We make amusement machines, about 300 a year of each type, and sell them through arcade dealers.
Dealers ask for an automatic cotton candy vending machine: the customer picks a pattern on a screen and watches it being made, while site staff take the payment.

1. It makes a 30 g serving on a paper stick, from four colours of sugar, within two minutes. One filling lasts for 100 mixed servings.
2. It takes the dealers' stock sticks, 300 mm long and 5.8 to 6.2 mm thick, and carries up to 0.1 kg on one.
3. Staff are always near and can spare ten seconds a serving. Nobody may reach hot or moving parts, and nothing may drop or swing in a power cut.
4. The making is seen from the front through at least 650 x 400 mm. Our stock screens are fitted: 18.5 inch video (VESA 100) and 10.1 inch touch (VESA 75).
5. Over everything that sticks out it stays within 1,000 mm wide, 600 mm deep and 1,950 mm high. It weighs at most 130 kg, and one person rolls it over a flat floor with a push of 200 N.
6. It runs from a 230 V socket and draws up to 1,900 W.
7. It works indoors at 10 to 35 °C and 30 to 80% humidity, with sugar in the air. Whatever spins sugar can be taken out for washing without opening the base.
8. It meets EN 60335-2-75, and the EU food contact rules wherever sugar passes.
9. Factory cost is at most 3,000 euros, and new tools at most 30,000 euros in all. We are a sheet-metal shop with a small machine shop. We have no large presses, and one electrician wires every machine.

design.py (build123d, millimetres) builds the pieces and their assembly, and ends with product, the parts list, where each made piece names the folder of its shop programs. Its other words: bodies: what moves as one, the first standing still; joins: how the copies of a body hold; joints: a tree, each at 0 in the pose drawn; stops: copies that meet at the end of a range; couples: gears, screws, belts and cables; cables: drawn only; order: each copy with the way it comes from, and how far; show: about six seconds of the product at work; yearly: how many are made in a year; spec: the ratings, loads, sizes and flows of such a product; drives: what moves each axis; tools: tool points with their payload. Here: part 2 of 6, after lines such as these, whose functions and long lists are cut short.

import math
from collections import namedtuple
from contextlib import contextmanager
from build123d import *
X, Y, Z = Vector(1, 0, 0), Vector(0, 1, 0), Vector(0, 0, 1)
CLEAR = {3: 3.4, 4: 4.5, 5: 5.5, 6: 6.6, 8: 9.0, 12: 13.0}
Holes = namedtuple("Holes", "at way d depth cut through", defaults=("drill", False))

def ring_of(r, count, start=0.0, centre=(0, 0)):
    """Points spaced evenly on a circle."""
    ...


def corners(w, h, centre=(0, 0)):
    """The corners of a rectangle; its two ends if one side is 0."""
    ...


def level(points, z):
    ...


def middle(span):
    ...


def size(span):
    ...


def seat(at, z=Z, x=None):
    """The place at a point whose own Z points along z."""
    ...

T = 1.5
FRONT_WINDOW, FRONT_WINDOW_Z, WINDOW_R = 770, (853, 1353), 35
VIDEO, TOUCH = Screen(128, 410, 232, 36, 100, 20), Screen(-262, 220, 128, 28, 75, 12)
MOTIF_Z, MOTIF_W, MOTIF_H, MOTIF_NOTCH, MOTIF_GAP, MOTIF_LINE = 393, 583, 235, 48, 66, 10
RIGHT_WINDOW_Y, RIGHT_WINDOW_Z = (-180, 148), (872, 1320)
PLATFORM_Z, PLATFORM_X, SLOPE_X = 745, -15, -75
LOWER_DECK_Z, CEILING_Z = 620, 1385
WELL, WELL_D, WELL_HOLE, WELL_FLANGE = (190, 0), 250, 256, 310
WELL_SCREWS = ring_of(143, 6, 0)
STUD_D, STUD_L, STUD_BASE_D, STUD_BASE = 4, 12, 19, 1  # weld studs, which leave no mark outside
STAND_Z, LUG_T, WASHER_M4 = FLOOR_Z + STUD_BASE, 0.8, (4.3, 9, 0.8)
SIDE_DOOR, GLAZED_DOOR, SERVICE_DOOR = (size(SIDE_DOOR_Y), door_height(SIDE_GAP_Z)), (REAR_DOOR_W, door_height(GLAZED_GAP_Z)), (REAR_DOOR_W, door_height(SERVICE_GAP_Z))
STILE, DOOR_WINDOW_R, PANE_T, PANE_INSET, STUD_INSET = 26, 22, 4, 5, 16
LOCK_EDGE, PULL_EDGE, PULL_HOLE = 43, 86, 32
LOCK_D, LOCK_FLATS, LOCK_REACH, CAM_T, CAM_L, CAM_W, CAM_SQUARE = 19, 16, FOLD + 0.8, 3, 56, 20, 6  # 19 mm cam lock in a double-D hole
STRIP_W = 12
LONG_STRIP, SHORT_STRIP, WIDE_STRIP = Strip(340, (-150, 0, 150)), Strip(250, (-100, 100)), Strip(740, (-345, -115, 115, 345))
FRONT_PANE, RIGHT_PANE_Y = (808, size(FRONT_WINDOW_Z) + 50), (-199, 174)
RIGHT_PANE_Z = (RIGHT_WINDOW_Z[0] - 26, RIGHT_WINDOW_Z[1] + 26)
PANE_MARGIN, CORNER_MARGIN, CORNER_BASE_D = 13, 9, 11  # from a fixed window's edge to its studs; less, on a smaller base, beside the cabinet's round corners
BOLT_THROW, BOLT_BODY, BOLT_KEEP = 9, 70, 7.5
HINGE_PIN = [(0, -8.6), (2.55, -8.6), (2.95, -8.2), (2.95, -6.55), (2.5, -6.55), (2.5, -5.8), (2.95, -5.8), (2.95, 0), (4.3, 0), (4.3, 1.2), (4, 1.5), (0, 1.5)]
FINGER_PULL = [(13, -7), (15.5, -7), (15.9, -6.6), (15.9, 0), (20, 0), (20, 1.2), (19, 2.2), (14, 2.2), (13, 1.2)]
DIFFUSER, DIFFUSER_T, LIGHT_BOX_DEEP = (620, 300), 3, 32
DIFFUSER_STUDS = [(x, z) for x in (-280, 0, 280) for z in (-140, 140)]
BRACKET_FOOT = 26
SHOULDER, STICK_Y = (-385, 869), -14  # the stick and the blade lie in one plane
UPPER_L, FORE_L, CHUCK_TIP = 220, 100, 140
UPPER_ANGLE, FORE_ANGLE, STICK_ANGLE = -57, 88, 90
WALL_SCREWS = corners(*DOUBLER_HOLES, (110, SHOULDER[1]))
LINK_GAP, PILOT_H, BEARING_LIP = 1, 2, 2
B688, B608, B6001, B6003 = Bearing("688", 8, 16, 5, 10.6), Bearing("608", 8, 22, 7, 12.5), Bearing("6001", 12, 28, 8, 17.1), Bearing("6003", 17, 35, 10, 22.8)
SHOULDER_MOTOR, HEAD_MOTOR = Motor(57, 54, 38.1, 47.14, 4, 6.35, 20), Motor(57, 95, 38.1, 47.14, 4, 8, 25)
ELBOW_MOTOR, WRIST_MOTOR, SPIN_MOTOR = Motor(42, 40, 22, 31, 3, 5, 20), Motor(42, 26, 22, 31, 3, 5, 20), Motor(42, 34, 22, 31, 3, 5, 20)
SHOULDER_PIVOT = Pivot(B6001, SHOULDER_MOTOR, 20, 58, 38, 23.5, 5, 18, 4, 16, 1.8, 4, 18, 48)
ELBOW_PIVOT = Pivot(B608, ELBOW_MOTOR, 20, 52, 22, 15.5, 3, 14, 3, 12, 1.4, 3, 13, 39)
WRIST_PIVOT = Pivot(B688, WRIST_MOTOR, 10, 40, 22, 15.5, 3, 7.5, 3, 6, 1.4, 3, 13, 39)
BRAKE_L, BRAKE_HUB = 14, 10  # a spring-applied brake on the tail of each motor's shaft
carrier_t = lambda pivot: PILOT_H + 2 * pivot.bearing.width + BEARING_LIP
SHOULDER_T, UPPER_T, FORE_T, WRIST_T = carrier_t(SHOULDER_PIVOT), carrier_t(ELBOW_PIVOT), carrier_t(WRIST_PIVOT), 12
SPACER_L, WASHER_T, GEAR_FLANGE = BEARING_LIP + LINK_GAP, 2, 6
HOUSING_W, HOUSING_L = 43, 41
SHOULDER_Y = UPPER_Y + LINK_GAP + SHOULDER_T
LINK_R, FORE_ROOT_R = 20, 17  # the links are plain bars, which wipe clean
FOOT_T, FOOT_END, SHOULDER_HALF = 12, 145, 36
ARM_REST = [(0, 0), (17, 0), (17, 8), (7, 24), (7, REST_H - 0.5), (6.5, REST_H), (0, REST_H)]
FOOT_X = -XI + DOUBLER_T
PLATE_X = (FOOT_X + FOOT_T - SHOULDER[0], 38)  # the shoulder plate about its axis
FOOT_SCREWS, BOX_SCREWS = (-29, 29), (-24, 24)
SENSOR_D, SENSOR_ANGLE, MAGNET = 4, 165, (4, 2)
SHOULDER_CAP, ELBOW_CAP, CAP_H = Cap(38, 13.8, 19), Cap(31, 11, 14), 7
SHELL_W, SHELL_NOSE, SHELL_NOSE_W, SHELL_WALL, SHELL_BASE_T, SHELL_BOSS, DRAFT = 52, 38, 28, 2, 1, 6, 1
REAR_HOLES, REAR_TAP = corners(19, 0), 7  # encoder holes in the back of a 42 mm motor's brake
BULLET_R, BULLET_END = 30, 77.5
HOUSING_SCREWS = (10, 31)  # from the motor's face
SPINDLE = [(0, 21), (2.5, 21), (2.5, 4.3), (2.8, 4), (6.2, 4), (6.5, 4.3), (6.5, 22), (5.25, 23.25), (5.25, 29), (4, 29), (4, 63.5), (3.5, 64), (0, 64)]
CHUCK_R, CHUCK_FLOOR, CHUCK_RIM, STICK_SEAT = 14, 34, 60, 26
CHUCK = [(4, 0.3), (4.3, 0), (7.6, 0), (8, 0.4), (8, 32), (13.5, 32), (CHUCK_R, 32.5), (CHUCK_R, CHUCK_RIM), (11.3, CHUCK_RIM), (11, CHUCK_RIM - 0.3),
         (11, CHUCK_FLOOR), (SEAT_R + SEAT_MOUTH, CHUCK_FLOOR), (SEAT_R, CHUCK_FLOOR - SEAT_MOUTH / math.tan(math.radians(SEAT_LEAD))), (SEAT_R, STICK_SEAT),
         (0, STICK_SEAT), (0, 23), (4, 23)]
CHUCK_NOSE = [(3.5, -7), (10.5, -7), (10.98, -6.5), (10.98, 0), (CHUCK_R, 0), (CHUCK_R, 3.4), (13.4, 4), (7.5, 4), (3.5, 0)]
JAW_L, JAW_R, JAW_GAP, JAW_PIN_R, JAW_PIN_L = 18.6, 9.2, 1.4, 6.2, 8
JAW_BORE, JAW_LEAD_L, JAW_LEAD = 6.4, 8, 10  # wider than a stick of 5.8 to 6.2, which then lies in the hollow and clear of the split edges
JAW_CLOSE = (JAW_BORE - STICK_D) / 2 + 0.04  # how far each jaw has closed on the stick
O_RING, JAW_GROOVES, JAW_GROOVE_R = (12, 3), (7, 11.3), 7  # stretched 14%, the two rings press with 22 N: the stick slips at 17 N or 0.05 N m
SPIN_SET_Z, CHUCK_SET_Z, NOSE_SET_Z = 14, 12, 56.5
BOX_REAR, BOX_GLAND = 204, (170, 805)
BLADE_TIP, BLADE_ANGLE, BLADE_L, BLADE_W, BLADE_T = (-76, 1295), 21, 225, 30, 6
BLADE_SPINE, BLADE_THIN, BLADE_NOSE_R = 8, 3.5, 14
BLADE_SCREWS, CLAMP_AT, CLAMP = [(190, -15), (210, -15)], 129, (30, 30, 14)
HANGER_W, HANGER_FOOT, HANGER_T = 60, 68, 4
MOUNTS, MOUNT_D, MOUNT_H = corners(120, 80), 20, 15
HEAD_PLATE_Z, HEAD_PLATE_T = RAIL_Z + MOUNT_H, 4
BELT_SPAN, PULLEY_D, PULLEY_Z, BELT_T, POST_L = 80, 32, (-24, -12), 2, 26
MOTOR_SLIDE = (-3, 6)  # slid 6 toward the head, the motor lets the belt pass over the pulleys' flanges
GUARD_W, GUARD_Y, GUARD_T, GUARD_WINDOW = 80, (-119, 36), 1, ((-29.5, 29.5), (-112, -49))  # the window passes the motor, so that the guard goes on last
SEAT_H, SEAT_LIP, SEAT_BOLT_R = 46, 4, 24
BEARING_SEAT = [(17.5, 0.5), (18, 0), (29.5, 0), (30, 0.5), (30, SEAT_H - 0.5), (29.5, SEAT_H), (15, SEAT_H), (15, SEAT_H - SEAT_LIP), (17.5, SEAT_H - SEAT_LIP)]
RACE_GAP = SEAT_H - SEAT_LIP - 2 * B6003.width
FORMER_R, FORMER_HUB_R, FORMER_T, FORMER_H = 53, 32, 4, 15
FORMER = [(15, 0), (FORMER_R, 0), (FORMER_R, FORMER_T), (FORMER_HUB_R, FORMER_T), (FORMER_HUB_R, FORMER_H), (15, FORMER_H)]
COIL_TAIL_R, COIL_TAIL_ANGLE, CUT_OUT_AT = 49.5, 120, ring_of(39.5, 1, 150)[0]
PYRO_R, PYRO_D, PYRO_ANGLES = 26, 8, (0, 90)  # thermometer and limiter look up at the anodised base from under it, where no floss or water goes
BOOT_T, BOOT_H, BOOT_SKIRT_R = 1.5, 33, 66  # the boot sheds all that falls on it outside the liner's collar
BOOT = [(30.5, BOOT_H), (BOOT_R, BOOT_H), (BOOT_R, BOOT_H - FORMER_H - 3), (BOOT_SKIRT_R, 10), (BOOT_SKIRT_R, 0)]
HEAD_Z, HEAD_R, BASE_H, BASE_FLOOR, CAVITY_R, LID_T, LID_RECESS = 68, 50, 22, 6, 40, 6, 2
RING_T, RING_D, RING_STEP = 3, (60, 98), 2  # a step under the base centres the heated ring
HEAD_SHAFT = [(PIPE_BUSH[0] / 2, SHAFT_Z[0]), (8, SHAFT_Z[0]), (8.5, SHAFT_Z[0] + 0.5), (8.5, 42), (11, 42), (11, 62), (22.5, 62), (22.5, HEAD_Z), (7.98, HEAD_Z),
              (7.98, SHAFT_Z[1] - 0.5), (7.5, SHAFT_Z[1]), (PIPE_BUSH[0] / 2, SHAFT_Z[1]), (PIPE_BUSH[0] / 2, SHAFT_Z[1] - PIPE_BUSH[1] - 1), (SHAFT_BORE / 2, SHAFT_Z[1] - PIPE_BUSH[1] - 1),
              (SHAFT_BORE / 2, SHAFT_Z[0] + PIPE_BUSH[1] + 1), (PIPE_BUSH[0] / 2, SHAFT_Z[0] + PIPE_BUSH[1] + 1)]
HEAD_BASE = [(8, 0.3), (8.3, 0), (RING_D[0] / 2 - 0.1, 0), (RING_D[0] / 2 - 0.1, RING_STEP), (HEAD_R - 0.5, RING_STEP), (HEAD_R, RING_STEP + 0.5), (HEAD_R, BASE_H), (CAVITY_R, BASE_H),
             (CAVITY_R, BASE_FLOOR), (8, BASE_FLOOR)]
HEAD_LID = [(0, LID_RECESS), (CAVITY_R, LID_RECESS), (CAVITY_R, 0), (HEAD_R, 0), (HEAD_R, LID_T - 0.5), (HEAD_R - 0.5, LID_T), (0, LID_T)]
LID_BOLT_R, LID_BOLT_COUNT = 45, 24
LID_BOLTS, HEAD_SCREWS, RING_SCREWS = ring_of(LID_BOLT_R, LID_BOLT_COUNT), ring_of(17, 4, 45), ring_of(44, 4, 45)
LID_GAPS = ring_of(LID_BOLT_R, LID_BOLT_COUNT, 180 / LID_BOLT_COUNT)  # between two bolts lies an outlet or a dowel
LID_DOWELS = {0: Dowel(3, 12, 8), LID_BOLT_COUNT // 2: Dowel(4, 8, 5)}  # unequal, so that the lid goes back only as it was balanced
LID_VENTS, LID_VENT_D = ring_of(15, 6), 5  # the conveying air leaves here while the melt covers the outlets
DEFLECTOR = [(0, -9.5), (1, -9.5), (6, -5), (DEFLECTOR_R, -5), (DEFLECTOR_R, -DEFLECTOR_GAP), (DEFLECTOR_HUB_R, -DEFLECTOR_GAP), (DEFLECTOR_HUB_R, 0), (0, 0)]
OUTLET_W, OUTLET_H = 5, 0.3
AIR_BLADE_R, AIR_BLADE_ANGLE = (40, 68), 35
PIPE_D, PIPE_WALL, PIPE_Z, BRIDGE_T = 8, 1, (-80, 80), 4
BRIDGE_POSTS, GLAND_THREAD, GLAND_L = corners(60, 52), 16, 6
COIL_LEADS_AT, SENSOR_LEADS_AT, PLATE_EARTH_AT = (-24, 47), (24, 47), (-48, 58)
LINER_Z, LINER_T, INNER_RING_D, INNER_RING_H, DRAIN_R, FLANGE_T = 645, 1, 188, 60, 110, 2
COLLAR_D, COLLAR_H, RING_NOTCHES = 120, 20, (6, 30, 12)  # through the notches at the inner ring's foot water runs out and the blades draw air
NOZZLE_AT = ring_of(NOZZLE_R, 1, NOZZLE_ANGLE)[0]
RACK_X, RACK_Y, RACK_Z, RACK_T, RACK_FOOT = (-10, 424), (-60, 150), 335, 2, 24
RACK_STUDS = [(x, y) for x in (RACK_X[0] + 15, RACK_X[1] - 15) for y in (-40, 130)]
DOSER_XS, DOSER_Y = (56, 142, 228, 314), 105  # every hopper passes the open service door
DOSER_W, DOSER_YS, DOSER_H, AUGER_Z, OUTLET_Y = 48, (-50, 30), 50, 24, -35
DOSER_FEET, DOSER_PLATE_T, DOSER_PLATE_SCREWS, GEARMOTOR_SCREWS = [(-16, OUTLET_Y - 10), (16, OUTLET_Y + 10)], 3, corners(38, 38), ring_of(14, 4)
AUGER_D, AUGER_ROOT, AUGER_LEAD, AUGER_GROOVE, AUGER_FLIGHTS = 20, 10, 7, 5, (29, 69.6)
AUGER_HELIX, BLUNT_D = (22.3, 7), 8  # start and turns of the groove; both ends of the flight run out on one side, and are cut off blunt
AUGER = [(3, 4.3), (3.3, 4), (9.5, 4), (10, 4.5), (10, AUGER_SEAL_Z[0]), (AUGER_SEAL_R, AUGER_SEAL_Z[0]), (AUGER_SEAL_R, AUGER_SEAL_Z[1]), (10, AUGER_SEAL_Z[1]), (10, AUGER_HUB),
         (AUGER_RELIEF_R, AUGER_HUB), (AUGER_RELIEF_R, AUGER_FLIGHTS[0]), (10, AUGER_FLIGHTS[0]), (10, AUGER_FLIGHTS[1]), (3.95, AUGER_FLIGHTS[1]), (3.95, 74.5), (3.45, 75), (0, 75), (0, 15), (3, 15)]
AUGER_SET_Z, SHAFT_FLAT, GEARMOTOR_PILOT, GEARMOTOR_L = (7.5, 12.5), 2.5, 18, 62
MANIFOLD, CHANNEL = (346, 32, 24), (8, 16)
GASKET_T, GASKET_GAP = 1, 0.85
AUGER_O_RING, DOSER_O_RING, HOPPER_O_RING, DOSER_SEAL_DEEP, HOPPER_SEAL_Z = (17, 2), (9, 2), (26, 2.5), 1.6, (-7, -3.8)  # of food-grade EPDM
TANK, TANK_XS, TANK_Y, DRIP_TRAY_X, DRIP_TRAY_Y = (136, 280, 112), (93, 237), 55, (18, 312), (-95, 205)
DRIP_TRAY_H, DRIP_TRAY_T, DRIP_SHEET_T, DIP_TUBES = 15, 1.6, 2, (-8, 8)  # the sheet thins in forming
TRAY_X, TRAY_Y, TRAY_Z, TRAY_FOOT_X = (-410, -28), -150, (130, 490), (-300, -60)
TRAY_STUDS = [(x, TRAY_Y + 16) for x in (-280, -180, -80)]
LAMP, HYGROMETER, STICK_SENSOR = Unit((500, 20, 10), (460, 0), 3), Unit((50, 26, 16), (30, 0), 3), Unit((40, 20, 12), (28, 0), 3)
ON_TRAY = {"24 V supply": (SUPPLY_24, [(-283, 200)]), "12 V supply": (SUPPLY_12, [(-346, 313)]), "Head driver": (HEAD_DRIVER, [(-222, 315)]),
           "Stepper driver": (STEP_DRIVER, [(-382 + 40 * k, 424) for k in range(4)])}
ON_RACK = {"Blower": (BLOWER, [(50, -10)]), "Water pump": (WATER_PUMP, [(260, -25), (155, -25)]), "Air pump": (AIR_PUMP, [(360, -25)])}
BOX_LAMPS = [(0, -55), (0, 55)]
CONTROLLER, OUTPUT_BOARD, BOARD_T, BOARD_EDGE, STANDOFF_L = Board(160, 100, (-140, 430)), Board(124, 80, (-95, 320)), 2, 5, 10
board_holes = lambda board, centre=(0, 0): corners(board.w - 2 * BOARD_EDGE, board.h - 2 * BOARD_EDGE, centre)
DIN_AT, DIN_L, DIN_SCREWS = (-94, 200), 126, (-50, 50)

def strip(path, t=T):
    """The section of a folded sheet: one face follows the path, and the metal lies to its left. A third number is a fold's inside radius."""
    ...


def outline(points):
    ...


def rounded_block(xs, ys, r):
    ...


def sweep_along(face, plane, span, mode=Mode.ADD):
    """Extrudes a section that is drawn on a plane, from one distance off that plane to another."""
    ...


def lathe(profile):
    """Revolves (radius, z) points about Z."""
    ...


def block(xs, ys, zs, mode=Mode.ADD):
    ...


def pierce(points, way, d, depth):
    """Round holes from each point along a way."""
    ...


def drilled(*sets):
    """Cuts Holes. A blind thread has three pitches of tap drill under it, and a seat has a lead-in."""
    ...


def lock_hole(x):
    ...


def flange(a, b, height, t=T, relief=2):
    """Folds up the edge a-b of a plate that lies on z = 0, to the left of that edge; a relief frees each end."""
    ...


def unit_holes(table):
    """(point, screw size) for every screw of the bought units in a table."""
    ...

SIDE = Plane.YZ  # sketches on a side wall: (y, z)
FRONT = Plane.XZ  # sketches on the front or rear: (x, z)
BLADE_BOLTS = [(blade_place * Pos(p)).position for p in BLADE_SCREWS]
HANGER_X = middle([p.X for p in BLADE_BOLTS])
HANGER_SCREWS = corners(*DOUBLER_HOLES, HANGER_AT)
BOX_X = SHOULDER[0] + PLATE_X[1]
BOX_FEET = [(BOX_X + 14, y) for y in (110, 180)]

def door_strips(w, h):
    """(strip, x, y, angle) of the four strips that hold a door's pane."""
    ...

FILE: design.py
FRONT_STRIPS = [(WIDE_STRIP, x, y, 0) for x, y in corners(0, size(FRONT_WINDOW_Z) + 2 * PANE_MARGIN)]
RIGHT_STRIPS = [(SHORT_STRIP, x, y, 0) for x, y in corners(0, size(RIGHT_WINDOW_Z) + 2 * PANE_MARGIN)]
RIGHT_STRIPS.append((LONG_STRIP, middle(RIGHT_PANE_Y) - RIGHT_WINDOW_Y[1] - PANE_MARGIN, 0, 90))
# With the strips beside the round corners, each fixed pane is held along all four edges
FRONT_CORNER_STRIPS = [(LONG_STRIP, x, y, 90) for x, y in corners(FRONT_WINDOW + 2 * CORNER_MARGIN, 0)]
RIGHT_CORNER_STRIPS = [(LONG_STRIP, middle(RIGHT_PANE_Y) - RIGHT_WINDOW_Y[0] + CORNER_MARGIN, 0, 90)]


def strip_studs(strips):
    return [(x, y + s) if angle else (x + s, y) for kind, x, y, angle in strips for s in kind.studs]


def pane(w, h, strips):
    with BuildSketch() as sheet:
        RectangleRounded(w, h, 12)
        with Locations(*strip_studs(strips)):
            Circle(3, mode=Mode.SUBTRACT)
    extrude(sheet.sketch, PANE_T)


def door_pane(w, h, locks=False):
    pane(w - 2 * PANE_INSET, h - 2 * PANE_INSET, door_strips(w, h))
    if locks:
        extrude(lock_hole(w / 2 - LOCK_EDGE), PANE_T, dir=Z, mode=Mode.SUBTRACT)


def make_front_pane():
    with BuildPart() as glass:
        pane(*FRONT_PANE, FRONT_STRIPS + FRONT_CORNER_STRIPS)
    return glass.part


def make_right_pane():
    with BuildPart() as glass:
        pane(size(RIGHT_PANE_Y), size(RIGHT_PANE_Z), RIGHT_STRIPS + RIGHT_CORNER_STRIPS)
    return glass.part


def make_side_pane():
    with BuildPart() as glass:
        door_pane(*SIDE_DOOR, locks=True)
        pierce([(SIDE_DOOR[0] / 2 - PULL_EDGE, 0)], Z, PULL_HOLE, PANE_T)
    return glass.part


def make_locking_rear_pane():
    with BuildPart() as glass:
        door_pane(*GLAZED_DOOR, locks=True)
    return glass.part


def make_plain_rear_pane():
    with BuildPart() as glass:
        door_pane(*GLAZED_DOOR)
        x, y = GLAZED_DOOR[0] / 2, GLAZED_DOOR[1] / 2
        extrude(rounded_block((x - 16, x + 10), (y - BOLT_BODY - 15, y + 10), 3), PANE_T, mode=Mode.SUBTRACT)  # room for the bolt
    return glass.part


def pane_strip(kind):
    with BuildSketch() as flat:
        RectangleRounded(kind.length, STRIP_W, 2)
        with Locations(*[(s, 0) for s in kind.studs]):
            Circle(CLEAR[4] / 2, mode=Mode.SUBTRACT)
    extrude(flat.sketch, T)


def make_long_strip():
    with BuildPart() as bar:
        pane_strip(LONG_STRIP)
    return bar.part


def make_short_strip():
    with BuildPart() as bar:
        pane_strip(SHORT_STRIP)
    return bar.part


def make_wide_strip():
    with BuildPart() as bar:
        pane_strip(WIDE_STRIP)
    return bar.part


def make_hinge_pin():
    with BuildPart() as pin:
        lathe(HINGE_PIN)
    return pin.part


def make_finger_pull():
    with BuildPart() as pull:
        lathe(FINGER_PULL)
    return pull.part


def make_lock_cam():
    with BuildPart() as cam:
        with BuildSketch():
            SlotCenterPoint(((CAM_L - CAM_W / 2) / 2, 0), (0, 0), CAM_W)
            Rectangle(CAM_SQUARE + 0.2, CAM_SQUARE + 0.2, mode=Mode.SUBTRACT)
        extrude(amount=CAM_T)
    return cam.part


# ================================================================ screens, lights and blade
def bracket_span(screen, across):
    return (screen.w if across else screen.h) + 2 * screen.bezel + 10


def screen_bracket(screen, across):
    """A hat-shaped strap over the screen's back, with its VESA holes."""
    x, top, w = bracket_span(screen, across) / 2, screen.deep - STUD_BASE, screen.vesa + 24
    sweep_along(strip([(-x - BRACKET_FOOT, 0), (-x, 0), (-x, top), (x, top), (x, 0), (x + BRACKET_FOOT, 0)]), FRONT, (-w / 2, w / 2))
    pierce(level(corners(screen.vesa, screen.vesa), top), Z, CLEAR[4], T)
    pierce(bracket_studs(screen, across), Z, 5.5, T)


def bracket_studs(screen, across):
    return corners(bracket_span(screen, across) + 2 * BRACKET_FOOT - 20, screen.vesa)


def make_video_bracket():  # VESA 100
    with BuildPart() as bracket:
        screen_bracket(VIDEO, True)
    return bracket.part


def make_touch_bracket():  # VESA 75
    with BuildPart() as bracket:
        screen_bracket(TOUCH, False)
    return bracket.part


def make_diffuser():
    with BuildPart() as sheet:
        with BuildSketch():
            RectangleRounded(*DIFFUSER, 6)
            with Locations(*DIFFUSER_STUDS):
                Circle(3, mode=Mode.SUBTRACT)
        extrude(amount=DIFFUSER_T)
    return sheet.part


def make_light_box():
    with BuildPart() as box:
        edge, y = DIFFUSER[1] / 2, MOTIF_H / 2 + 7
        path = [(-edge, 0), (-y, 0), (-y, LIGHT_BOX_DEEP), (y, LIGHT_BOX_DEEP), (y, 0), (edge, 0)]
        sweep_along(strip(path, 1), SIDE, (-DIFFUSER[0] / 2, DIFFUSER[0] / 2))
        pierce(DIFFUSER_STUDS, Z, 5.5, 1)
        pierce([(*p, LIGHT_BOX_DEEP) for spot in BOX_LAMPS for p in corners(*LAMP.holes, spot)], Z, CLEAR[LAMP.screw], 1)
    return box.part


CLAMP_SCREWS = [(CLAMP_AT - 9, -7), (CLAMP_AT + 9, -7)]
BLADE_HOLES = [Holes(level(BLADE_SCREWS, BLADE_T), -Z, CLEAR[4], BLADE_T, through=True), Holes(level(CLAMP_SCREWS, BLADE_T), -Z, 3, BLADE_T, "tap", True)]
blade_field = lambda: rounded_block((-12, CLAMP_AT - CLAMP[0] / 2), (-BLADE_W - 8, -BLADE_SPINE), 6)  # thinned below the spine


def blade_outline():
    with BuildSketch() as shape:
        Rectangle(BLADE_L, BLADE_W, align=(Align.MIN, Align.MAX))
        fillet(shape.vertices().group_by(Axis.X)[0].sort_by(Axis.Y)[0], BLADE_NOSE_R)
    return shape.sketch


def make_shaping_blade():
    with BuildPart() as blade:
        extrude(blade_outline(), BLADE_T)
        sweep_along(blade_field(), Plane.XY, (BLADE_THIN, BLADE_T), Mode.SUBTRACT)
        drilled(*BLADE_HOLES)
    return blade.part


CLAMP_HOLES = [Holes([(x - CLAMP_AT, y + BLADE_W / 2, CLAMP[2]) for x, y in CLAMP_SCREWS], -Z, CLEAR[3], CLAMP[2], through=True),
               Holes([(0, -CLAMP[1] / 2, CLAMP[2] / 2)], Y, 6, 14, "tap"), Holes([(0, CLAMP[1] / 2, CLAMP[2] / 2)], -Y, 6, 13, "tap")]


def clamp_outline():
    with BuildSketch() as shape:
        RectangleRounded(*CLAMP[:2], 3)
    return shape.sketch


def make_nozzle_clamp():
    with BuildPart() as clamp:
        extrude(clamp_outline(), CLAMP[2])
        drilled(*CLAMP_HOLES)
    return clamp.part


def make_blade_hanger():
    with BuildPart() as hanger:
        y, low = STICK_Y + BLADE_T / 2, min(p.Z for p in BLADE_BOLTS) - 8
        sweep_along(strip([(y + HANGER_FOOT, CEILING_Z), (y, CEILING_Z), (y, low)], HANGER_T), SIDE, (HANGER_X - HANGER_W / 2, HANGER_X + HANGER_W / 2))
        pierce([(p.X, y, p.Z) for p in BLADE_BOLTS], Y, CLEAR[4], HANGER_T)
        pierce(level(HANGER_SCREWS, CEILING_Z), -Z, CLEAR[6], HANGER_T)
    return hanger.part


# ================================================================ arm: a link lies along X with its back face on z = 0
sensor_r = lambda pivot: pivot.motor.square / 2 + 5
counterbore = {3: (6, 3.5), 4: (7.5, 4.5), 5: (9.5, 5.5)}


def carrier_holes(pivot, x, sensor_angle):
    """Gearbox pilot, seat for two bearings with its lip, gearbox screws and home sensor."""
    t, bearing, bolts = carrier_t(pivot), pivot.bearing, ring_of(pivot.bolt_r, 4, 45, (x, 0))
    seats = [Holes([(x, 0, 0)], Z, bearing.outside - 3, t, "flat", True)]
    if pivot.pilot > bearing.outside:
        seats += [Holes([(x, 0, 0)], Z, pivot.pilot, PILOT_H, "bore"), Holes([(x, 0, PILOT_H)], Z, bearing.outside, 2 * bearing.width, "bore")]
    else:
        seats += [Holes([(x, 0, 0)], Z, bearing.outside, t - BEARING_LIP, "bore")]
    return seats + [Holes(level(bolts, 0), Z, CLEAR[pivot.bolt], t, through=True), Holes(level(bolts, t), -Z, *counterbore[pivot.bolt], "flat"),
                    Holes(level(ring_of(sensor_r(pivot), 1, sensor_angle, (x, 0)), 0), Z, SENSOR_D + 0.1, t, through=True)]


def hub_holes(pivot, t, magnet_angle, cap=None):
    """The keyed bore of a driven link, its home magnet, and the screws of its cap."""
    holes = [Holes([(0, 0, 0)], Z, pivot.bearing.bore, t, "ream", True), Holes(level(ring_of(sensor_r(pivot), 1, magnet_angle), 0), Z, MAGNET[0] + 0.1, MAGNET[1], "flat")]
    if cap:
        return holes + [Holes(level(ring_of(cap.screw_r, 3, 60), t), -Z, 3, 6, "tap")]
    return holes + [Holes([(0, 0, t)], -Z, pivot.washer + 1, t - pivot.hub, "flat")]


def keyway(pivot, t):  # for the key of the gearbox
    block((0, pivot.bearing.bore / 2 + pivot.key_out), (-pivot.key / 2, pivot.key / 2), (0, t), Mode.SUBTRACT)


ELBOW_MAGNET, WRIST_MAGNET = SENSOR_ANGLE - (FORE_ANGLE - UPPER_ANGLE), SENSOR_ANGLE - (STICK_ANGLE - FORE_ANGLE)  # home is the parked pose
FOOT_HOLES = [Holes(level(WALL_SCREWS, FOOT_T), -Z, 6, FOOT_T, "tap", True),
              Holes([(SHOULDER_Y - SHOULDER_T / 2, SHOULDER[1] + z, 0) for z in FOOT_SCREWS], Z, CLEAR[5], FOOT_T, through=True),
              Holes([(SHOULDER_Y - SHOULDER_T / 2, SHOULDER[1] + z, 0) for z in FOOT_SCREWS], Z, *counterbore[5], "flat")]
SHOULDER_HOLES = carrier_holes(SHOULDER_PIVOT, 0, UPPER_ANGLE) + [Holes([(PLATE_X[0], y, SHOULDER_T / 2) for y in FOOT_SCREWS], X, 5, 11, "tap"),
                                                                 Holes([(PLATE_X[1], y, SHOULDER_T / 2) for y in BOX_SCREWS], -X, 4, 8, "tap")]
UPPER_HOLES = hub_holes(SHOULDER_PIVOT, UPPER_T, 0, SHOULDER_CAP) + carrier_holes(ELBOW_PIVOT, UPPER_L, SENSOR_ANGLE)
FORE_HOLES = hub_holes(ELBOW_PIVOT, FORE_T, ELBOW_MAGNET, ELBOW_CAP) + carrier_holes(WRIST_PIVOT, FORE_L, SENSOR_ANGLE)
WRIST_SCREWS = [(SPIN_MOTOR.length + z, 0) for z in HOUSING_SCREWS]
WRIST_HOLES = hub_holes(WRIST_PIVOT, WRIST_T, WRIST_MAGNET) + [Holes(level(WRIST_SCREWS, 0), Z, CLEAR[4], WRIST_T, through=True), Holes(level(WRIST_SCREWS, 0), Z, 7.5, 5.5, "flat")]


def link_outline(length, root_r):
    """Two round ends and their tangents."""
    lean = math.degrees(math.asin((LINK_R - root_r) / length))
    root = [ring_of(root_r, 1, a)[0] for a in (90 + lean, 180, 270 - lean)]
    tip = [ring_of(LINK_R, 1, a, (length, 0))[0] for a in (270 - lean, 0, 90 + lean)]
    with BuildSketch() as shape:
        with BuildLine():
            ThreePointArc(*root)
            Line(root[2], tip[0])
            ThreePointArc(*tip)
            Line(tip[2], root[0])
        make_face()
    return shape.sketch


def bullet_outline(r, end):
    with BuildSketch() as shape:
        with BuildLine():
            ThreePointArc((0, r), (-r, 0), (0, -r))
            Polyline((0, -r), (end, -r), (end, r), (0, r))
        make_face()
    return shape.sketch


foot_outline = lambda: rounded_block((SHOULDER_Y - SHOULDER_T, FOOT_END), (SHOULDER[1] - SHOULDER_HALF, SHOULDER[1] + SHOULDER_HALF), 2)
shoulder_outline = lambda: rounded_block(PLATE_X, (-SHOULDER_HALF, SHOULDER_HALF), 2)
housing_outline = lambda: rounded_block((-HOUSING_W / 2, HOUSING_W / 2), (-HOUSING_W / 2, HOUSING_W / 2), 6)


def make_shoulder_foot():
    with BuildPart() as foot:
        extrude(foot_outline(), FOOT_T)
        drilled(*FOOT_HOLES)
    return foot.part


def make_shoulder_plate():
    with BuildPart() as plate:
        extrude(shoulder_outline(), SHOULDER_T)
        drilled(*SHOULDER_HOLES)
    return plate.part


def make_upper_link():
    with BuildPart() as link:
        extrude(link_outline(UPPER_L, LINK_R), UPPER_T, dir=Z)
        drilled(*UPPER_HOLES)
        keyway(SHOULDER_PIVOT, UPPER_T)
    return link.part


def make_forearm():
    with BuildPart() as link:
        extrude(link_outline(FORE_L, FORE_ROOT_R), FORE_T, dir=Z)
        drilled(*FORE_HOLES)
        keyway(ELBOW_PIVOT, FORE_T)
    return link.part


def make_wrist_plate():
    with BuildPart() as plate:
        extrude(bullet_outline(BULLET_R, BULLET_END), WRIST_T, dir=Z)
        drilled(*WRIST_HOLES)
        keyway(WRIST_PIVOT, WRIST_T)
    return plate.part


SPIN_SCREWS, SPIN_SCREW_GRIP = corners(SPIN_MOTOR.holes, SPIN_MOTOR.holes), 16
SPIN_BEARING_Z = HOUSING_L - BEARING_LIP - 2 * B688.width
HOUSING_HOLES = [Holes([(0, 0, 0)], Z, B688.outside - 3, HOUSING_L, "flat", True), Holes([(0, 0, 0)], Z, SPIN_MOTOR.pilot, SPIN_BEARING_Z - 3, "bore"),
                 Holes([(0, 0, SPIN_BEARING_Z - 3)], Z, B688.outside - 0.01, 2 * B688.width + 3, "bore"),
                 Holes(level(SPIN_SCREWS, 0), Z, CLEAR[3], SPIN_SCREW_GRIP, through=True), Holes(level(SPIN_SCREWS, HOUSING_L), -Z, 6, HOUSING_L - SPIN_SCREW_GRIP, "flat"),
                 Holes([(0, -HOUSING_W / 2, z) for z in HOUSING_SCREWS], Y, 4, 6.7, "tap"), Holes([(0, HOUSING_W / 2, z) for z in HOUSING_SCREWS], -Y, 3, 7, "tap")]


def make_spindle_housing():
    with BuildPart() as housing:
        extrude(housing_outline(), HOUSING_L)
        drilled(*HOUSING_HOLES)
    return housing.part


def tube_profile(bore, outside, length):
    return [(bore / 2, 0), (outside / 2, 0), (outside / 2, length), (bore / 2, length)]


SMALL_SPACER, LARGE_SPACER = tube_profile(8.1, 10.5, SPACER_L), tube_profile(12.1, 16, SPACER_L)


def make_small_spacer():
    with BuildPart() as spacer:
        lathe(SMALL_SPACER)
    return spacer.part


def make_large_spacer():
    with BuildPart() as spacer:
        lathe(LARGE_SPACER)
    return spacer.part


def make_small_end_washer():
    with BuildPart() as washer:
        lathe(tube_profile(CLEAR[ELBOW_PIVOT.end_screw], ELBOW_PIVOT.washer, WASHER_T))
    return washer.part


def make_large_end_washer():
    with BuildPart() as washer:
        lathe(tube_profile(CLEAR[SHOULDER_PIVOT.end_screw], SHOULDER_PIVOT.washer, WASHER_T))
    return washer.part


CAP_SEAT = CAP_H - 2


def pivot_cap(cap):
    with BuildSketch(Plane.XZ) as half:
        Polygon((0, 4.6), (cap.recess / 2, 4.6), (cap.recess / 2, 0), (cap.d / 2, 0), (cap.d / 2, CAP_H), (0, CAP_H), align=None)
        fillet(half.vertices().group_by(Axis.X)[-1].sort_by(Axis.Y)[-1], 1.2)
    revolve(half.sketch, Axis.Z)
    pierce(ring_of(cap.screw_r, 3, 60), Z, CLEAR[3], CAP_H)
    pierce(level(ring_of(cap.screw_r, 3, 60), CAP_SEAT), Z, 6.2, CAP_H)


def make_shoulder_cap():
    with BuildPart() as cap:
        pivot_cap(SHOULDER_CAP)
    return cap.part


def make_elbow_cap():
    with BuildPart() as cap:
        pivot_cap(ELBOW_CAP)
    return cap.part


def shell_outline(inset):
    """A rounded square round the motor, with a nose for its plug and the home sensor."""
    w, nose = SHELL_W / 2 - inset, SHELL_NOSE_W / 2 - inset
    with BuildSketch() as shape:
        Polygon((w, -w), (w, w), (2 - w, w), (inset - SHELL_NOSE, nose), (inset - SHELL_NOSE, -nose), (2 - w, -w), align=None)
        fillet(shape.vertices(), 8 - inset)
    return shape.sketch


drive_l = lambda pivot: pivot.gear_l + pivot.motor.length
shell_l = lambda pivot: drive_l(pivot) + BRAKE_L + SHELL_BOSS + SHELL_WALL
PLUG_X, SHELL_GROMMET = -26.5, 8  # where the cable enters a shell


def shell_body(pivot, inset=0):
    """The outside of a motor shell, or with its wall as inset, the inside. The open end lies on z = 0."""
    with BuildPart(mode=Mode.PRIVATE) as body:
        extrude(shell_outline(inset), shell_l(pivot) - SHELL_BASE_T - inset, dir=-Z, taper=DRAFT)
        fillet(body.edges().group_by(Axis.Z)[0], 3 - inset)
    return body.part


def motor_shell(shell, pivot):
    """Two bosses in the closed end bear on the brake's back."""
    end = SHELL_BASE_T - shell_l(pivot)
    add(shell_body(pivot))
    add(shell_body(pivot, SHELL_WALL), mode=Mode.SUBTRACT)
    with Locations(*level(REAR_HOLES, end + SHELL_WALL)):
        Cone(3.8, 3.6, SHELL_BOSS, align=(Align.CENTER, Align.CENTER, Align.MIN))
    fillet([e for e in shell.edges().filter_by(GeomType.CIRCLE) if abs(e.radius - 3.8) < 0.01], 0.8)
    pierce(level(REAR_HOLES, end), Z, CLEAR[3], SHELL_WALL + SHELL_BOSS)
    pierce([(PLUG_X, 0, end)], Z, SHELL_GROMMET, SHELL_WALL)


def make_elbow_shell():
    with BuildPart() as shell:
        motor_shell(shell, ELBOW_PIVOT)
    return shell.part


def make_wrist_shell():
    with BuildPart() as shell:
        motor_shell(shell, WRIST_PIVOT)
    return shell.part


def make_shell_base():
    with BuildPart() as base:
        extrude(shell_outline(0), SHELL_BASE_T, dir=-Z)
        pierce([(0, 0)], -Z, ELBOW_MOTOR.square + 0.4, SHELL_BASE_T)
        pierce(ring_of(sensor_r(ELBOW_PIVOT), 1, SENSOR_ANGLE), -Z, SENSOR_D + 1, SHELL_BASE_T)
    return base.part


BULLET_SEAT, BULLET_WALL, SCREW_WELL = HOUSING_W + 2, 1.8, (3.1, 3.3, 10)
NOTCH_R, NOTCH_Z, NOTCH_TURN = 3, 14, 15  # for the cable and its grommet, in the round tail


def bullet(inset=0):
    """Drafted walls up to the stick's axis, then a half round with a domed tail."""
    r, axis_z, lean = BULLET_R - inset, HOUSING_W / 2, math.radians(DRAFT)
    crown = r * math.cos(lean) - axis_z * math.sin(lean)
    with BuildPart(mode=Mode.PRIVATE) as body:
        with BuildSketch(SIDE) as half:
            with BuildLine():
                arc = ThreePointArc(*[ring_of(crown, 1, a, (0, axis_z))[0] for a in (DRAFT, 45, 90)])
                Polyline(arc @ 1, (0, 0), (r, 0), arc @ 0)
            make_face()
        revolve(half.sketch, Axis.Z, 180)
        extrude(half.sketch, BULLET_END, dir=X)
        extrude(half.sketch.mirror(FRONT), BULLET_END, dir=X)
        split(bisect_by=Plane((BULLET_END - inset, 0, 0), z_dir=(math.cos(lean), 0, math.sin(lean))), keep=Keep.BOTTOM)
        fillet(body.faces().sort_by(Axis.X)[-1].edges().filter_by(lambda e: e.center().Z > 1), BULLET_WALL + 0.7 - inset)
    return body.part


def notch(r, high):
    """A round-topped opening with drafted sides, from a rim."""
    with BuildSketch() as shape:
        with BuildLine():
            arc = ThreePointArc(*[ring_of(r, 1, a, (0, high))[0] for a in (3, 90, 177)])
            foot = (r + high * math.sin(math.radians(3))) / math.cos(math.radians(3))
            Polyline(arc @ 1, (-foot, 0), (foot, 0), arc @ 0)
        make_face()
    return shape.sketch


def screw_wells():
    return [Solid.make_cone(*SCREW_WELL, Plane(Vector(x, y, BULLET_SEAT))) for x, y in WRIST_SCREWS]


def make_spindle_shell():
    with BuildPart() as shell:
        add(bullet())
        add(bullet(BULLET_WALL), mode=Mode.SUBTRACT)
        with Locations(*level(WRIST_SCREWS, HOUSING_W)):
            Cone(4.6, 4.9, 10, align=(Align.CENTER, Align.CENTER, Align.MIN))
        add(bullet(), mode=Mode.INTERSECT)
        pierce(level(WRIST_SCREWS, HOUSING_W), Z, CLEAR[3], BULLET_SEAT - HOUSING_W)
        add(screw_wells(), mode=Mode.SUBTRACT)
        sweep_along(notch(8.75, HOUSING_W / 2), SIDE, (BULLET_END - 4, BULLET_END), Mode.SUBTRACT)
        sweep_along(notch(NOTCH_R, NOTCH_Z), FRONT.rotated((0, 0, NOTCH_TURN)), (-BULLET_R, 0), Mode.SUBTRACT)
    return shell.part


SPINDLE_HOLES = [Holes([(6.5, 0, SPIN_SET_Z)], -X, 3, 6.5, "tap", True)]
CHUCK_HOLES = [Holes([(8, 0, CHUCK_SET_Z)], -X, 4, 8, "tap", True), Holes([(CHUCK_R, 0, NOSE_SET_Z)], -X, 3, 8, "tap", True),
               Holes(level(corners(2 * JAW_PIN_R, 0), CHUCK_FLOOR), -Z, 2, JAW_PIN_L / 2, "ream")]
REST_HOLES = [Holes([(0, 0, 0)], Z, 6, 16, "tap")]


def make_arm_rest():
    with BuildPart() as rest:
        lathe(ARM_REST)
        drilled(*REST_HOLES)
    return rest.part


def make_spindle():
    with BuildPart() as spindle:
        lathe(SPINDLE)
        drilled(*SPINDLE_HOLES)
    return spindle.part


def make_chuck():
    with BuildPart() as chuck:
        lathe(CHUCK)
        drilled(*CHUCK_HOLES)
    return chuck.part


def make_chuck_nose():
    with BuildPart() as nose:
        lathe(CHUCK_NOSE)
    return nose.part


def make_chuck_jaw():
    with BuildPart() as jaw:
        grip, half = JAW_BORE / 2, O_RING[1] / 2 + 0.15
        lathe([(grip, 0), (JAW_R, 0), (JAW_R, JAW_L), (grip + JAW_LEAD_L * math.tan(math.radians(JAW_LEAD)), JAW_L), (grip, JAW_L - JAW_LEAD_L)])
        for z in JAW_GROOVES:
            revolve(Plane.XZ * outline([(JAW_GROOVE_R, z - half), (JAW_R, z - half), (JAW_R, z + half), (JAW_GROOVE_R, z + half)]), Axis.Z, mode=Mode.SUBTRACT)
        block((-JAW_R, JAW_CLOSE + JAW_GAP / 2), (-JAW_R, JAW_R), (0, JAW_L), Mode.SUBTRACT)
        block((JAW_CLOSE + JAW_PIN_R - 1.5, JAW_R), (-1.3, 1.3), (0, JAW_PIN_L / 2 + 0.4), Mode.SUBTRACT)  # it floats on its driving pin
    return jaw.part


def make_shoulder_box():
    """Its outer face lies on z = 0, X runs to the front of the cabinet and Y up."""
    with BuildPart() as box:
        front, rear, deep = SHOULDER_T - SHOULDER_Y, -BOX_REAR, BOX_X + T - FOOT_X - 1
        foot, top = LOWER_DECK_Z + T, SHOULDER[1] + SHOULDER_HALF + T
        sweep_along(strip([(foot, -22), (foot, 0), (top, 0), (top, deep)]), SIDE, (rear, front))
        flange((front, foot + 6), (front, SHOULDER[1] - SHOULDER_HALF - 3), deep)
        flange((rear, top - 8), (rear, foot + 6), deep)
        pierce([(SHOULDER_T / 2 - SHOULDER_Y, SHOULDER[1] + z) for z in BOX_SCREWS], Z, CLEAR[4], T)
        pierce([(-BOX_GLAND[0], BOX_GLAND[1])], Z, 14, T)
        pierce([(-y, foot, BOX_X + T - x) for x, y in BOX_FEET], -Y, CLEAR[4], T)
    return box.part


# ================================================================ head unit
HEAD_MOTOR_SCREWS = corners(HEAD_MOTOR.holes, HEAD_MOTOR.holes, (0, -BELT_SPAN))
SEAT_SCREWS = ring_of(SEAT_BOLT_R, 4, 45)
HEAD_PLATE_HOLES = [Holes(level([*BRIDGE_POSTS, PLATE_EARTH_AT], 0), -Z, 4, HEAD_PLATE_T, "tap", True)]
SEAT_HOLES = [Holes(level(SEAT_SCREWS, 0), Z, 4, 9, "tap"), Holes(level(SEAT_SCREWS, SEAT_H), -Z, 4, 11, "tap")]
FORMER_HOLES = [Holes([(*ring_of(FORMER_HUB_R - 1, 1, a)[0], 0) for a in PYRO_ANGLES], Z, 12, 2.5, "flat"),  # the sensors' leads leave here
                Holes(level(SEAT_SCREWS, FORMER_H), -Z, CLEAR[4], FORMER_H, through=True), Holes(level(SEAT_SCREWS, FORMER_H), -Z, *counterbore[4], "flat"),
                Holes([(*ring_of(PYRO_R, 1, a)[0], FORMER_H) for a in PYRO_ANGLES], -Z, PYRO_D + 0.1, FORMER_H, through=True),
                Holes(level(ring_of(COIL_TAIL_R, 1, COIL_TAIL_ANGLE), 0), Z, 4.5, FORMER_T, through=True)]
SHAFT_HOLES = [Holes(level(HEAD_SCREWS, HEAD_Z), -Z, 4, 6, "tap", True)]
BASE_HOLES = [Holes(level(LID_BOLTS, BASE_H), -Z, 3, 7, "tap"), Holes(level(HEAD_SCREWS, BASE_FLOOR), -Z, CLEAR[4], BASE_FLOOR, through=True),
              Holes(level(RING_SCREWS, RING_STEP), Z, 3, 6, "tap"), *[Holes([(*LID_GAPS[k], BASE_H)], -Z, pin.d - 0.02, pin.deep + 1, "ream") for k, pin in LID_DOWELS.items()]]
LID_HOLES = [Holes(level(LID_BOLTS, LID_T), -Z, CLEAR[3], LID_T, through=True), Holes([(0, 0, LID_T)], -Z, CLEAR[3], LID_T - LID_RECESS, through=True),
             Holes(level(LID_VENTS, LID_T), -Z, LID_VENT_D, LID_T - LID_RECESS, through=True),
             *[Holes([(*LID_GAPS[k], LID_T)], -Z, pin.d + 0.03, LID_T, "ream", True) for k, pin in LID_DOWELS.items()]]
DEFLECTOR_HOLES, BRIDGE_HOLES = [Holes([(0, 0, 0)], -Z, 3, 5, "tap")], [Holes([(0, 0, BRIDGE_T)], -Z, GLAND_THREAD, BRIDGE_T, "tap", True)]
OUTLETS = [k for k in range(LID_BOLT_COUNT) if k not in LID_DOWELS]
INNER_SPACER, OUTER_SPACER, POST = tube_profile(17.1, 22, RACE_GAP), tube_profile(31, 34.8, RACE_GAP), tube_profile(CLEAR[4], 8, POST_L)

def make_head_plate():
    with BuildPart() as plate:
        with BuildSketch() as shape:
            Polygon((72, 68), (-72, 68), (-72, -55), (-36, -114), (36, -114), (72, -55), align=None)
            fillet(shape.vertices(), 8)
            Circle(15, mode=Mode.SUBTRACT)
            for points, d in ((MOUNTS, CLEAR[6]), (SEAT_SCREWS, CLEAR[4]), ([COIL_LEADS_AT, SENSOR_LEADS_AT], 16)):
                with Locations(*points):
                    Circle(d / 2, mode=Mode.SUBTRACT)
            with Locations(*[(x, y + middle(MOTOR_SLIDE)) for x, y in HEAD_MOTOR_SCREWS]):  # the belt is fitted and tightened along these slots
                SlotCenterToCenter(size(MOTOR_SLIDE), CLEAR[4], rotation=90, mode=Mode.SUBTRACT)
        extrude(amount=-HEAD_PLATE_T)
        drilled(*HEAD_PLATE_HOLES)
    return plate.part


def make_belt_guard():
    with BuildPart() as guard:
        x, (front, rear), corner = GUARD_W / 2, GUARD_Y, 2 * GUARD_T + 1
        block((-x, x), GUARD_Y, (0, GUARD_T))
        for a, b in (((corner - x, front), (x - corner, front)), ((x, front + corner), (x, rear - corner)), ((x - corner, rear), (corner - x, rear)), ((-x, rear - corner), (-x, front + corner))):
            flange(a, b, POST_L + GUARD_T - 0.5, GUARD_T, corner)
        extrude(rounded_block(*GUARD_WINDOW, 3), GUARD_T, mode=Mode.SUBTRACT)
        pierce([(0, 0)], Z, GLAND_THREAD + 2, GUARD_T)
        pierce(BRIDGE_POSTS, Z, CLEAR[4], GUARD_T)
    return guard.part


def make_bearing_seat():
    with BuildPart() as housing:
        lathe(BEARING_SEAT)
        drilled(*SEAT_HOLES)
    return housing.part


def make_inner_spacer():
    with BuildPart() as spacer:
        lathe(INNER_SPACER)
    return spacer.part


def make_outer_spacer():
    with BuildPart() as spacer:
        lathe(OUTER_SPACER)
    return spacer.part


def make_post():
    with BuildPart() as post:
        lathe(POST)
    return post.part


def make_coil_former():
    with BuildPart() as former:
        lathe(FORMER)
        drilled(*FORMER_HOLES)
    return former.part


def make_head_shaft():
    with BuildPart() as shaft:
        lathe(HEAD_SHAFT)
        drilled(*SHAFT_HOLES)
    return shaft.part


def make_head_base():
    with BuildPart() as base:
        lathe(HEAD_BASE)
        drilled(*BASE_HOLES)
        with Locations(*[seat((*LID_GAPS[k], BASE_H), Z, Vector(LID_GAPS[k])) for k in OUTLETS]):
            Box(14, OUTLET_W, 2 * OUTLET_H, mode=Mode.SUBTRACT)
    return base.part


def make_head_lid():
    with BuildPart() as lid:
        lathe(HEAD_LID)
        drilled(*LID_HOLES)
    return lid.part


def make_deflector():
    with BuildPart() as deflector:
        lathe(DEFLECTOR)
        drilled(*DEFLECTOR_HOLES)
    return deflector.part


def make_coil_boot():
    with BuildPart() as boot:
        revolve(Plane.XZ * strip(BOOT, BOOT_T), Axis.Z)
    return boot.part


def make_heated_ring():
    with BuildPart() as ring:
        lathe(tube_profile(*RING_D, RING_T))
        pierce(RING_SCREWS, Z, CLEAR[3], RING_T)
    return ring.part


def make_air_blade():
    """It runs toward +Y: the low edge leads, and the raised tail throws the air upward."""
    with BuildPart() as blade:
        tail = ring_of(16, 1, 180 - AIR_BLADE_ANGLE, (-9, 0))[0]
        sweep_along(strip([tail, (-9, 0), (6, 0)], 1), SIDE, AIR_BLADE_R)
        block((AIR_BLADE_R[0], HEAD_R + 2), (-30, -6), (-1, 20), Mode.SUBTRACT)
    return blade.part


def make_sugar_pipe():
    with BuildPart() as pipe:
        lathe(tube_profile(PIPE_D - 2 * PIPE_WALL, PIPE_D, size(PIPE_Z)))
    return pipe.part


def make_pipe_bridge():
    with BuildPart() as bridge:
        x, y = BRIDGE_POSTS[-1]
        extrude(rounded_block((-x - 7, x + 7), (-y - 7, y + 7), 7), BRIDGE_T)
        pierce(BRIDGE_POSTS, Z, CLEAR[4], BRIDGE_T)
        drilled(*BRIDGE_HOLES)
    return bridge.part


def make_funnel_clip():
    with BuildPart() as clip:
        extrude(rounded_block((-12, DRAIN_R - MOUNTS[-1][0] + 5), (-12, 12), 5), T)
        pierce([(0, 0)], Z, 10.2, T)
    return clip.part


LINER_H = PLATFORM_Z - LINER_Z


def make_liner_wall():
    with BuildPart() as wall:
        lathe(tube_profile(WELL_D, WELL_D + 2 * LINER_T, LINER_H))
    return wall.part


def make_inner_ring():
    with BuildPart() as ring:
        lathe(tube_profile(INNER_RING_D, INNER_RING_D + 2 * LINER_T, INNER_RING_H))
        count, wide, high = RING_NOTCHES
        with PolarLocations(INNER_RING_D / 2, count):
            Box(10, wide, 2 * high, mode=Mode.SUBTRACT)
    return ring.part


def make_liner_collar():
    with BuildPart() as collar:
        lathe(tube_profile(COLLAR_D, COLLAR_D + 2 * LINER_T, COLLAR_H))
    return collar.part


def make_liner_floor():
    with BuildPart() as floor:
        lathe(tube_profile(COLLAR_D, WELL_D + 2 * LINER_T, LINER_T))
        pierce([(-DRAIN_R, 0)], Z, 12, LINER_T)
        pierce([NOZZLE_AT], Z, 8.4, LINER_T)
    return floor.part


def make_liner_flange():
    with BuildPart() as ring:
        lathe(tube_profile(WELL_D, WELL_FLANGE, FLANGE_T))
        pierce(WELL_SCREWS, Z, CLEAR[4], FLANGE_T)
    return ring.part


# ================================================================ sugar feed and electrics
MANIFOLD_AT = (middle((DOSER_XS[0], DOSER_XS[-1])), DOSER_Y + OUTLET_Y)
FEED_SCREWS = [(x + dx, DOSER_Y + dy) for x in DOSER_XS for dx, dy in DOSER_FEET]
BARB_X, BARB_Z = MANIFOLD[0] / 2 - 14, MANIFOLD[2] - 10
DOSER_FACE, DOSER_BORE_L, SOCKET_D, SOCKET_L = DOSER_YS[1], 70, 30, 10
DOSER_HOLES = [Holes([(0, DOSER_FACE, AUGER_Z)], -Y, 35, 3, "flat"), Holes([(0, DOSER_FACE - 3, AUGER_Z)], -Y, AUGER_D + 0.5, DOSER_BORE_L - 3, "bore"),
               Holes([(0, DOSER_FACE - DOSER_BORE_L, AUGER_Z)], -Y, 8, 6, "flat"),
               Holes([(x, DOSER_FACE, AUGER_Z + z) for x, z in DOSER_PLATE_SCREWS], -Y, 3, 8, "tap"),
               Holes([(0, 0, DOSER_H)], -Z, SOCKET_D, SOCKET_L, "bore"), Holes([(0, 0, DOSER_H - SOCKET_L)], -Z, 16, DOSER_H - SOCKET_L - AUGER_Z, "flat", True),
               Holes([(0, OUTLET_Y, 0)], Z, DOSER_O_RING[0] + 2 * DOSER_O_RING[1], DOSER_SEAL_DEEP, "flat"),
               Holes([(0, OUTLET_Y, 0)], Z, 8, AUGER_Z, through=True), Holes(level(DOSER_FEET, 0), Z, 4, 10, "tap")]
MANIFOLD_HOLES = [Holes([(x - MANIFOLD_AT[0], y - MANIFOLD_AT[1], MANIFOLD[2]) for x, y in FEED_SCREWS], -Z, CLEAR[4], MANIFOLD[2], through=True),
                  Holes([(s * BARB_X, -MANIFOLD[1] / 2, BARB_Z) for s in (-1, 1)], Y, 12, MANIFOLD[1] / 2 - CHANNEL[0] / 2, "tap", True)]
AUGER_HOLES = [Holes([(AUGER_D / 2, 0, z) for z in AUGER_SET_Z], -X, 3, AUGER_D / 2, "tap", True),
               Holes([(AUGER_D / 2, 0, z) for z in AUGER_FLIGHTS], -X, BLUNT_D, (AUGER_D - AUGER_ROOT) / 2 - 0.1, "flat")]
doser_outline = lambda: rounded_block((-DOSER_W / 2, DOSER_W / 2), DOSER_YS, 1.5)
manifold_outline = lambda: rounded_block((-MANIFOLD[0] / 2, MANIFOLD[0] / 2), (-MANIFOLD[1] / 2, MANIFOLD[1] / 2), 3)
manifold_channel = lambda: rounded_block((-BARB_X - 10, BARB_X + 10), (-CHANNEL[0] / 2, CHANNEL[0] / 2), 3.5)


def make_feed_rack():
    with BuildPart() as rack:
        left, right = RACK_X
        path = [(right - RACK_FOOT, STAND_Z), (right, STAND_Z), (right, RACK_Z), (left, RACK_Z), (left, STAND_Z), (left + RACK_FOOT, STAND_Z)]
        sweep_along(strip(path, RACK_T), FRONT, (-RACK_Y[1], -RACK_Y[0]))
        pierce(level(RACK_STUDS, STAND_Z), Z, 5.5, RACK_T)
        pierce([(x, MANIFOLD_AT[1], RACK_Z) for x in DOSER_XS], -Z, 8, RACK_T)
        pierce(level(FEED_SCREWS, RACK_Z), -Z, CLEAR[4], RACK_T)
        for point, screw in unit_holes(ON_RACK):
            pierce([(*point, RACK_Z)], -Z, CLEAR[screw], RACK_T)
    return rack.part


def make_doser_block():
    with BuildPart() as doser:
        extrude(doser_outline(), DOSER_H)
        drilled(*DOSER_HOLES)
    return doser.part


def make_doser_plate():
    with BuildPart() as plate:
        extrude(rounded_block((-DOSER_W / 2, DOSER_W / 2), (1 - AUGER_Z, AUGER_Z - 1), 3), DOSER_PLATE_T)
        pierce([(0, 0)], Z, GEARMOTOR_PILOT + 0.1, DOSER_PLATE_T)
        pierce(DOSER_PLATE_SCREWS + GEARMOTOR_SCREWS, Z, CLEAR[3], DOSER_PLATE_T)
    return plate.part


def make_auger():
    with BuildPart() as auger:
        lathe(AUGER)
        root, crest = AUGER_ROOT / 2, AUGER_D / 2 + 1
        groove = Plane.XZ * outline([(root, 0), (crest, 0), (crest, AUGER_GROOVE), (root, AUGER_GROOVE)])
        turn = Solid.sweep(groove, Wire([Edge.make_helix(AUGER_LEAD, AUGER_LEAD, root)]), is_frenet=True)
        for k in range(AUGER_HELIX[1]):
            add(Pos(0, 0, AUGER_HELIX[0] + k * AUGER_LEAD) * turn, mode=Mode.SUBTRACT, clean=False)
        drilled(*AUGER_HOLES)
    return auger.part


def make_manifold():
    with BuildPart() as manifold:
        extrude(manifold_outline(), MANIFOLD[2])
        sweep_along(manifold_channel(), Plane.XY, (MANIFOLD[2] - CHANNEL[1], MANIFOLD[2]), Mode.SUBTRACT)
        drilled(*MANIFOLD_HOLES)
    return manifold.part


def make_manifold_gasket():
    with BuildPart() as gasket:
        extrude(manifold_outline(), GASKET_T)
        extrude(manifold_channel(), GASKET_T, mode=Mode.SUBTRACT)
        pierce([p[:2] for p in MANIFOLD_HOLES[0].at], Z, CLEAR[4], GASKET_T)
    return gasket.part


def tray_body(inset=0, high=DRIP_TRAY_H):
    """The outside of the drip tray, or with its wall as inset, the inside."""
    x, y = size(DRIP_TRAY_X) / 2 - inset, size(DRIP_TRAY_Y) / 2 - inset
    with BuildPart(mode=Mode.PRIVATE) as body:
        extrude(Pos(0, 0, inset) * rounded_block((-x, x), (-y, y), 14 - inset), high - inset, dir=Z, taper=-5)
        fillet(body.edges().group_by(Axis.Z)[0], 5 - inset)
    return body.part


def make_drip_tray():
    with BuildPart() as tray:
        add(tray_body())
        add(tray_body(DRIP_TRAY_T), mode=Mode.SUBTRACT)
    return tray.part


TRAY_NUTS = [point for point, _ in unit_holes(ON_TRAY)] + [(DIN_AT[0] + x, DIN_AT[1]) for x in DIN_SCREWS]  # every unit comes off from the tray's open side


def make_electrical_tray():
    with BuildPart() as tray:
        back = TRAY_Y - T
        sweep_along(strip([(back + 15, TRAY_Z[1]), (back, TRAY_Z[1]), (back, STAND_Z), (back + 28, STAND_Z)]), SIDE, TRAY_X)
        for xs in ((TRAY_X[0], TRAY_FOOT_X[0]), (TRAY_FOOT_X[1], TRAY_X[1])):
            block(xs, (back - 5, back + 40), (STAND_Z - 5, TRAY_Z[0]), Mode.SUBTRACT)
        pierce(level(TRAY_STUDS, STAND_Z), Z, 5.5, T)
        pierce([(x, back, z) for board in (CONTROLLER, OUTPUT_BOARD) for x, z in board_holes(board, board.at)], Y, 4.2, T)  # clinch standoffs M3
        pierce([(x, back, z) for x, z in TRAY_NUTS], Y, 5.4, T)  # clinch nuts M4
    return tray.part


def bare_board(board):
    extrude(rounded_block((-board.w / 2, board.w / 2), (-board.h / 2, board.h / 2), 2), BOARD_T)
    pierce(board_holes(board), Z, 3.2, BOARD_T)


def make_controller_board():
    with BuildPart() as board:
        bare_board(CONTROLLER)
    return board.part


def make_output_board():
    with BuildPart() as board:
        bare_board(OUTPUT_BOARD)
    return board.part


# ================================================================ standard parts
def hexagon(af, zs, mode=Mode.ADD):
    sweep_along(outline(ring_of(af / math.sqrt(3), 6)), Plane.XY, zs, mode)


def shank(d, length):
    return [(0, -length), (0.38 * d, -length), (d / 2, 0.12 * d - length), (d / 2, 0)]


def make_cap_screw(d, length):
    head, key = {3: (5.5, 2.5), 4: (7, 3), 5: (8.5, 4)}[d]
    with BuildPart() as screw:
        lathe([*shank(d, length), (head / 2, 0), (head / 2, 0.9 * d), (head / 2 - 0.1 * d, d), (0, d)])
        hexagon(key, (0.45 * d, d), Mode.SUBTRACT)
    return screw.part
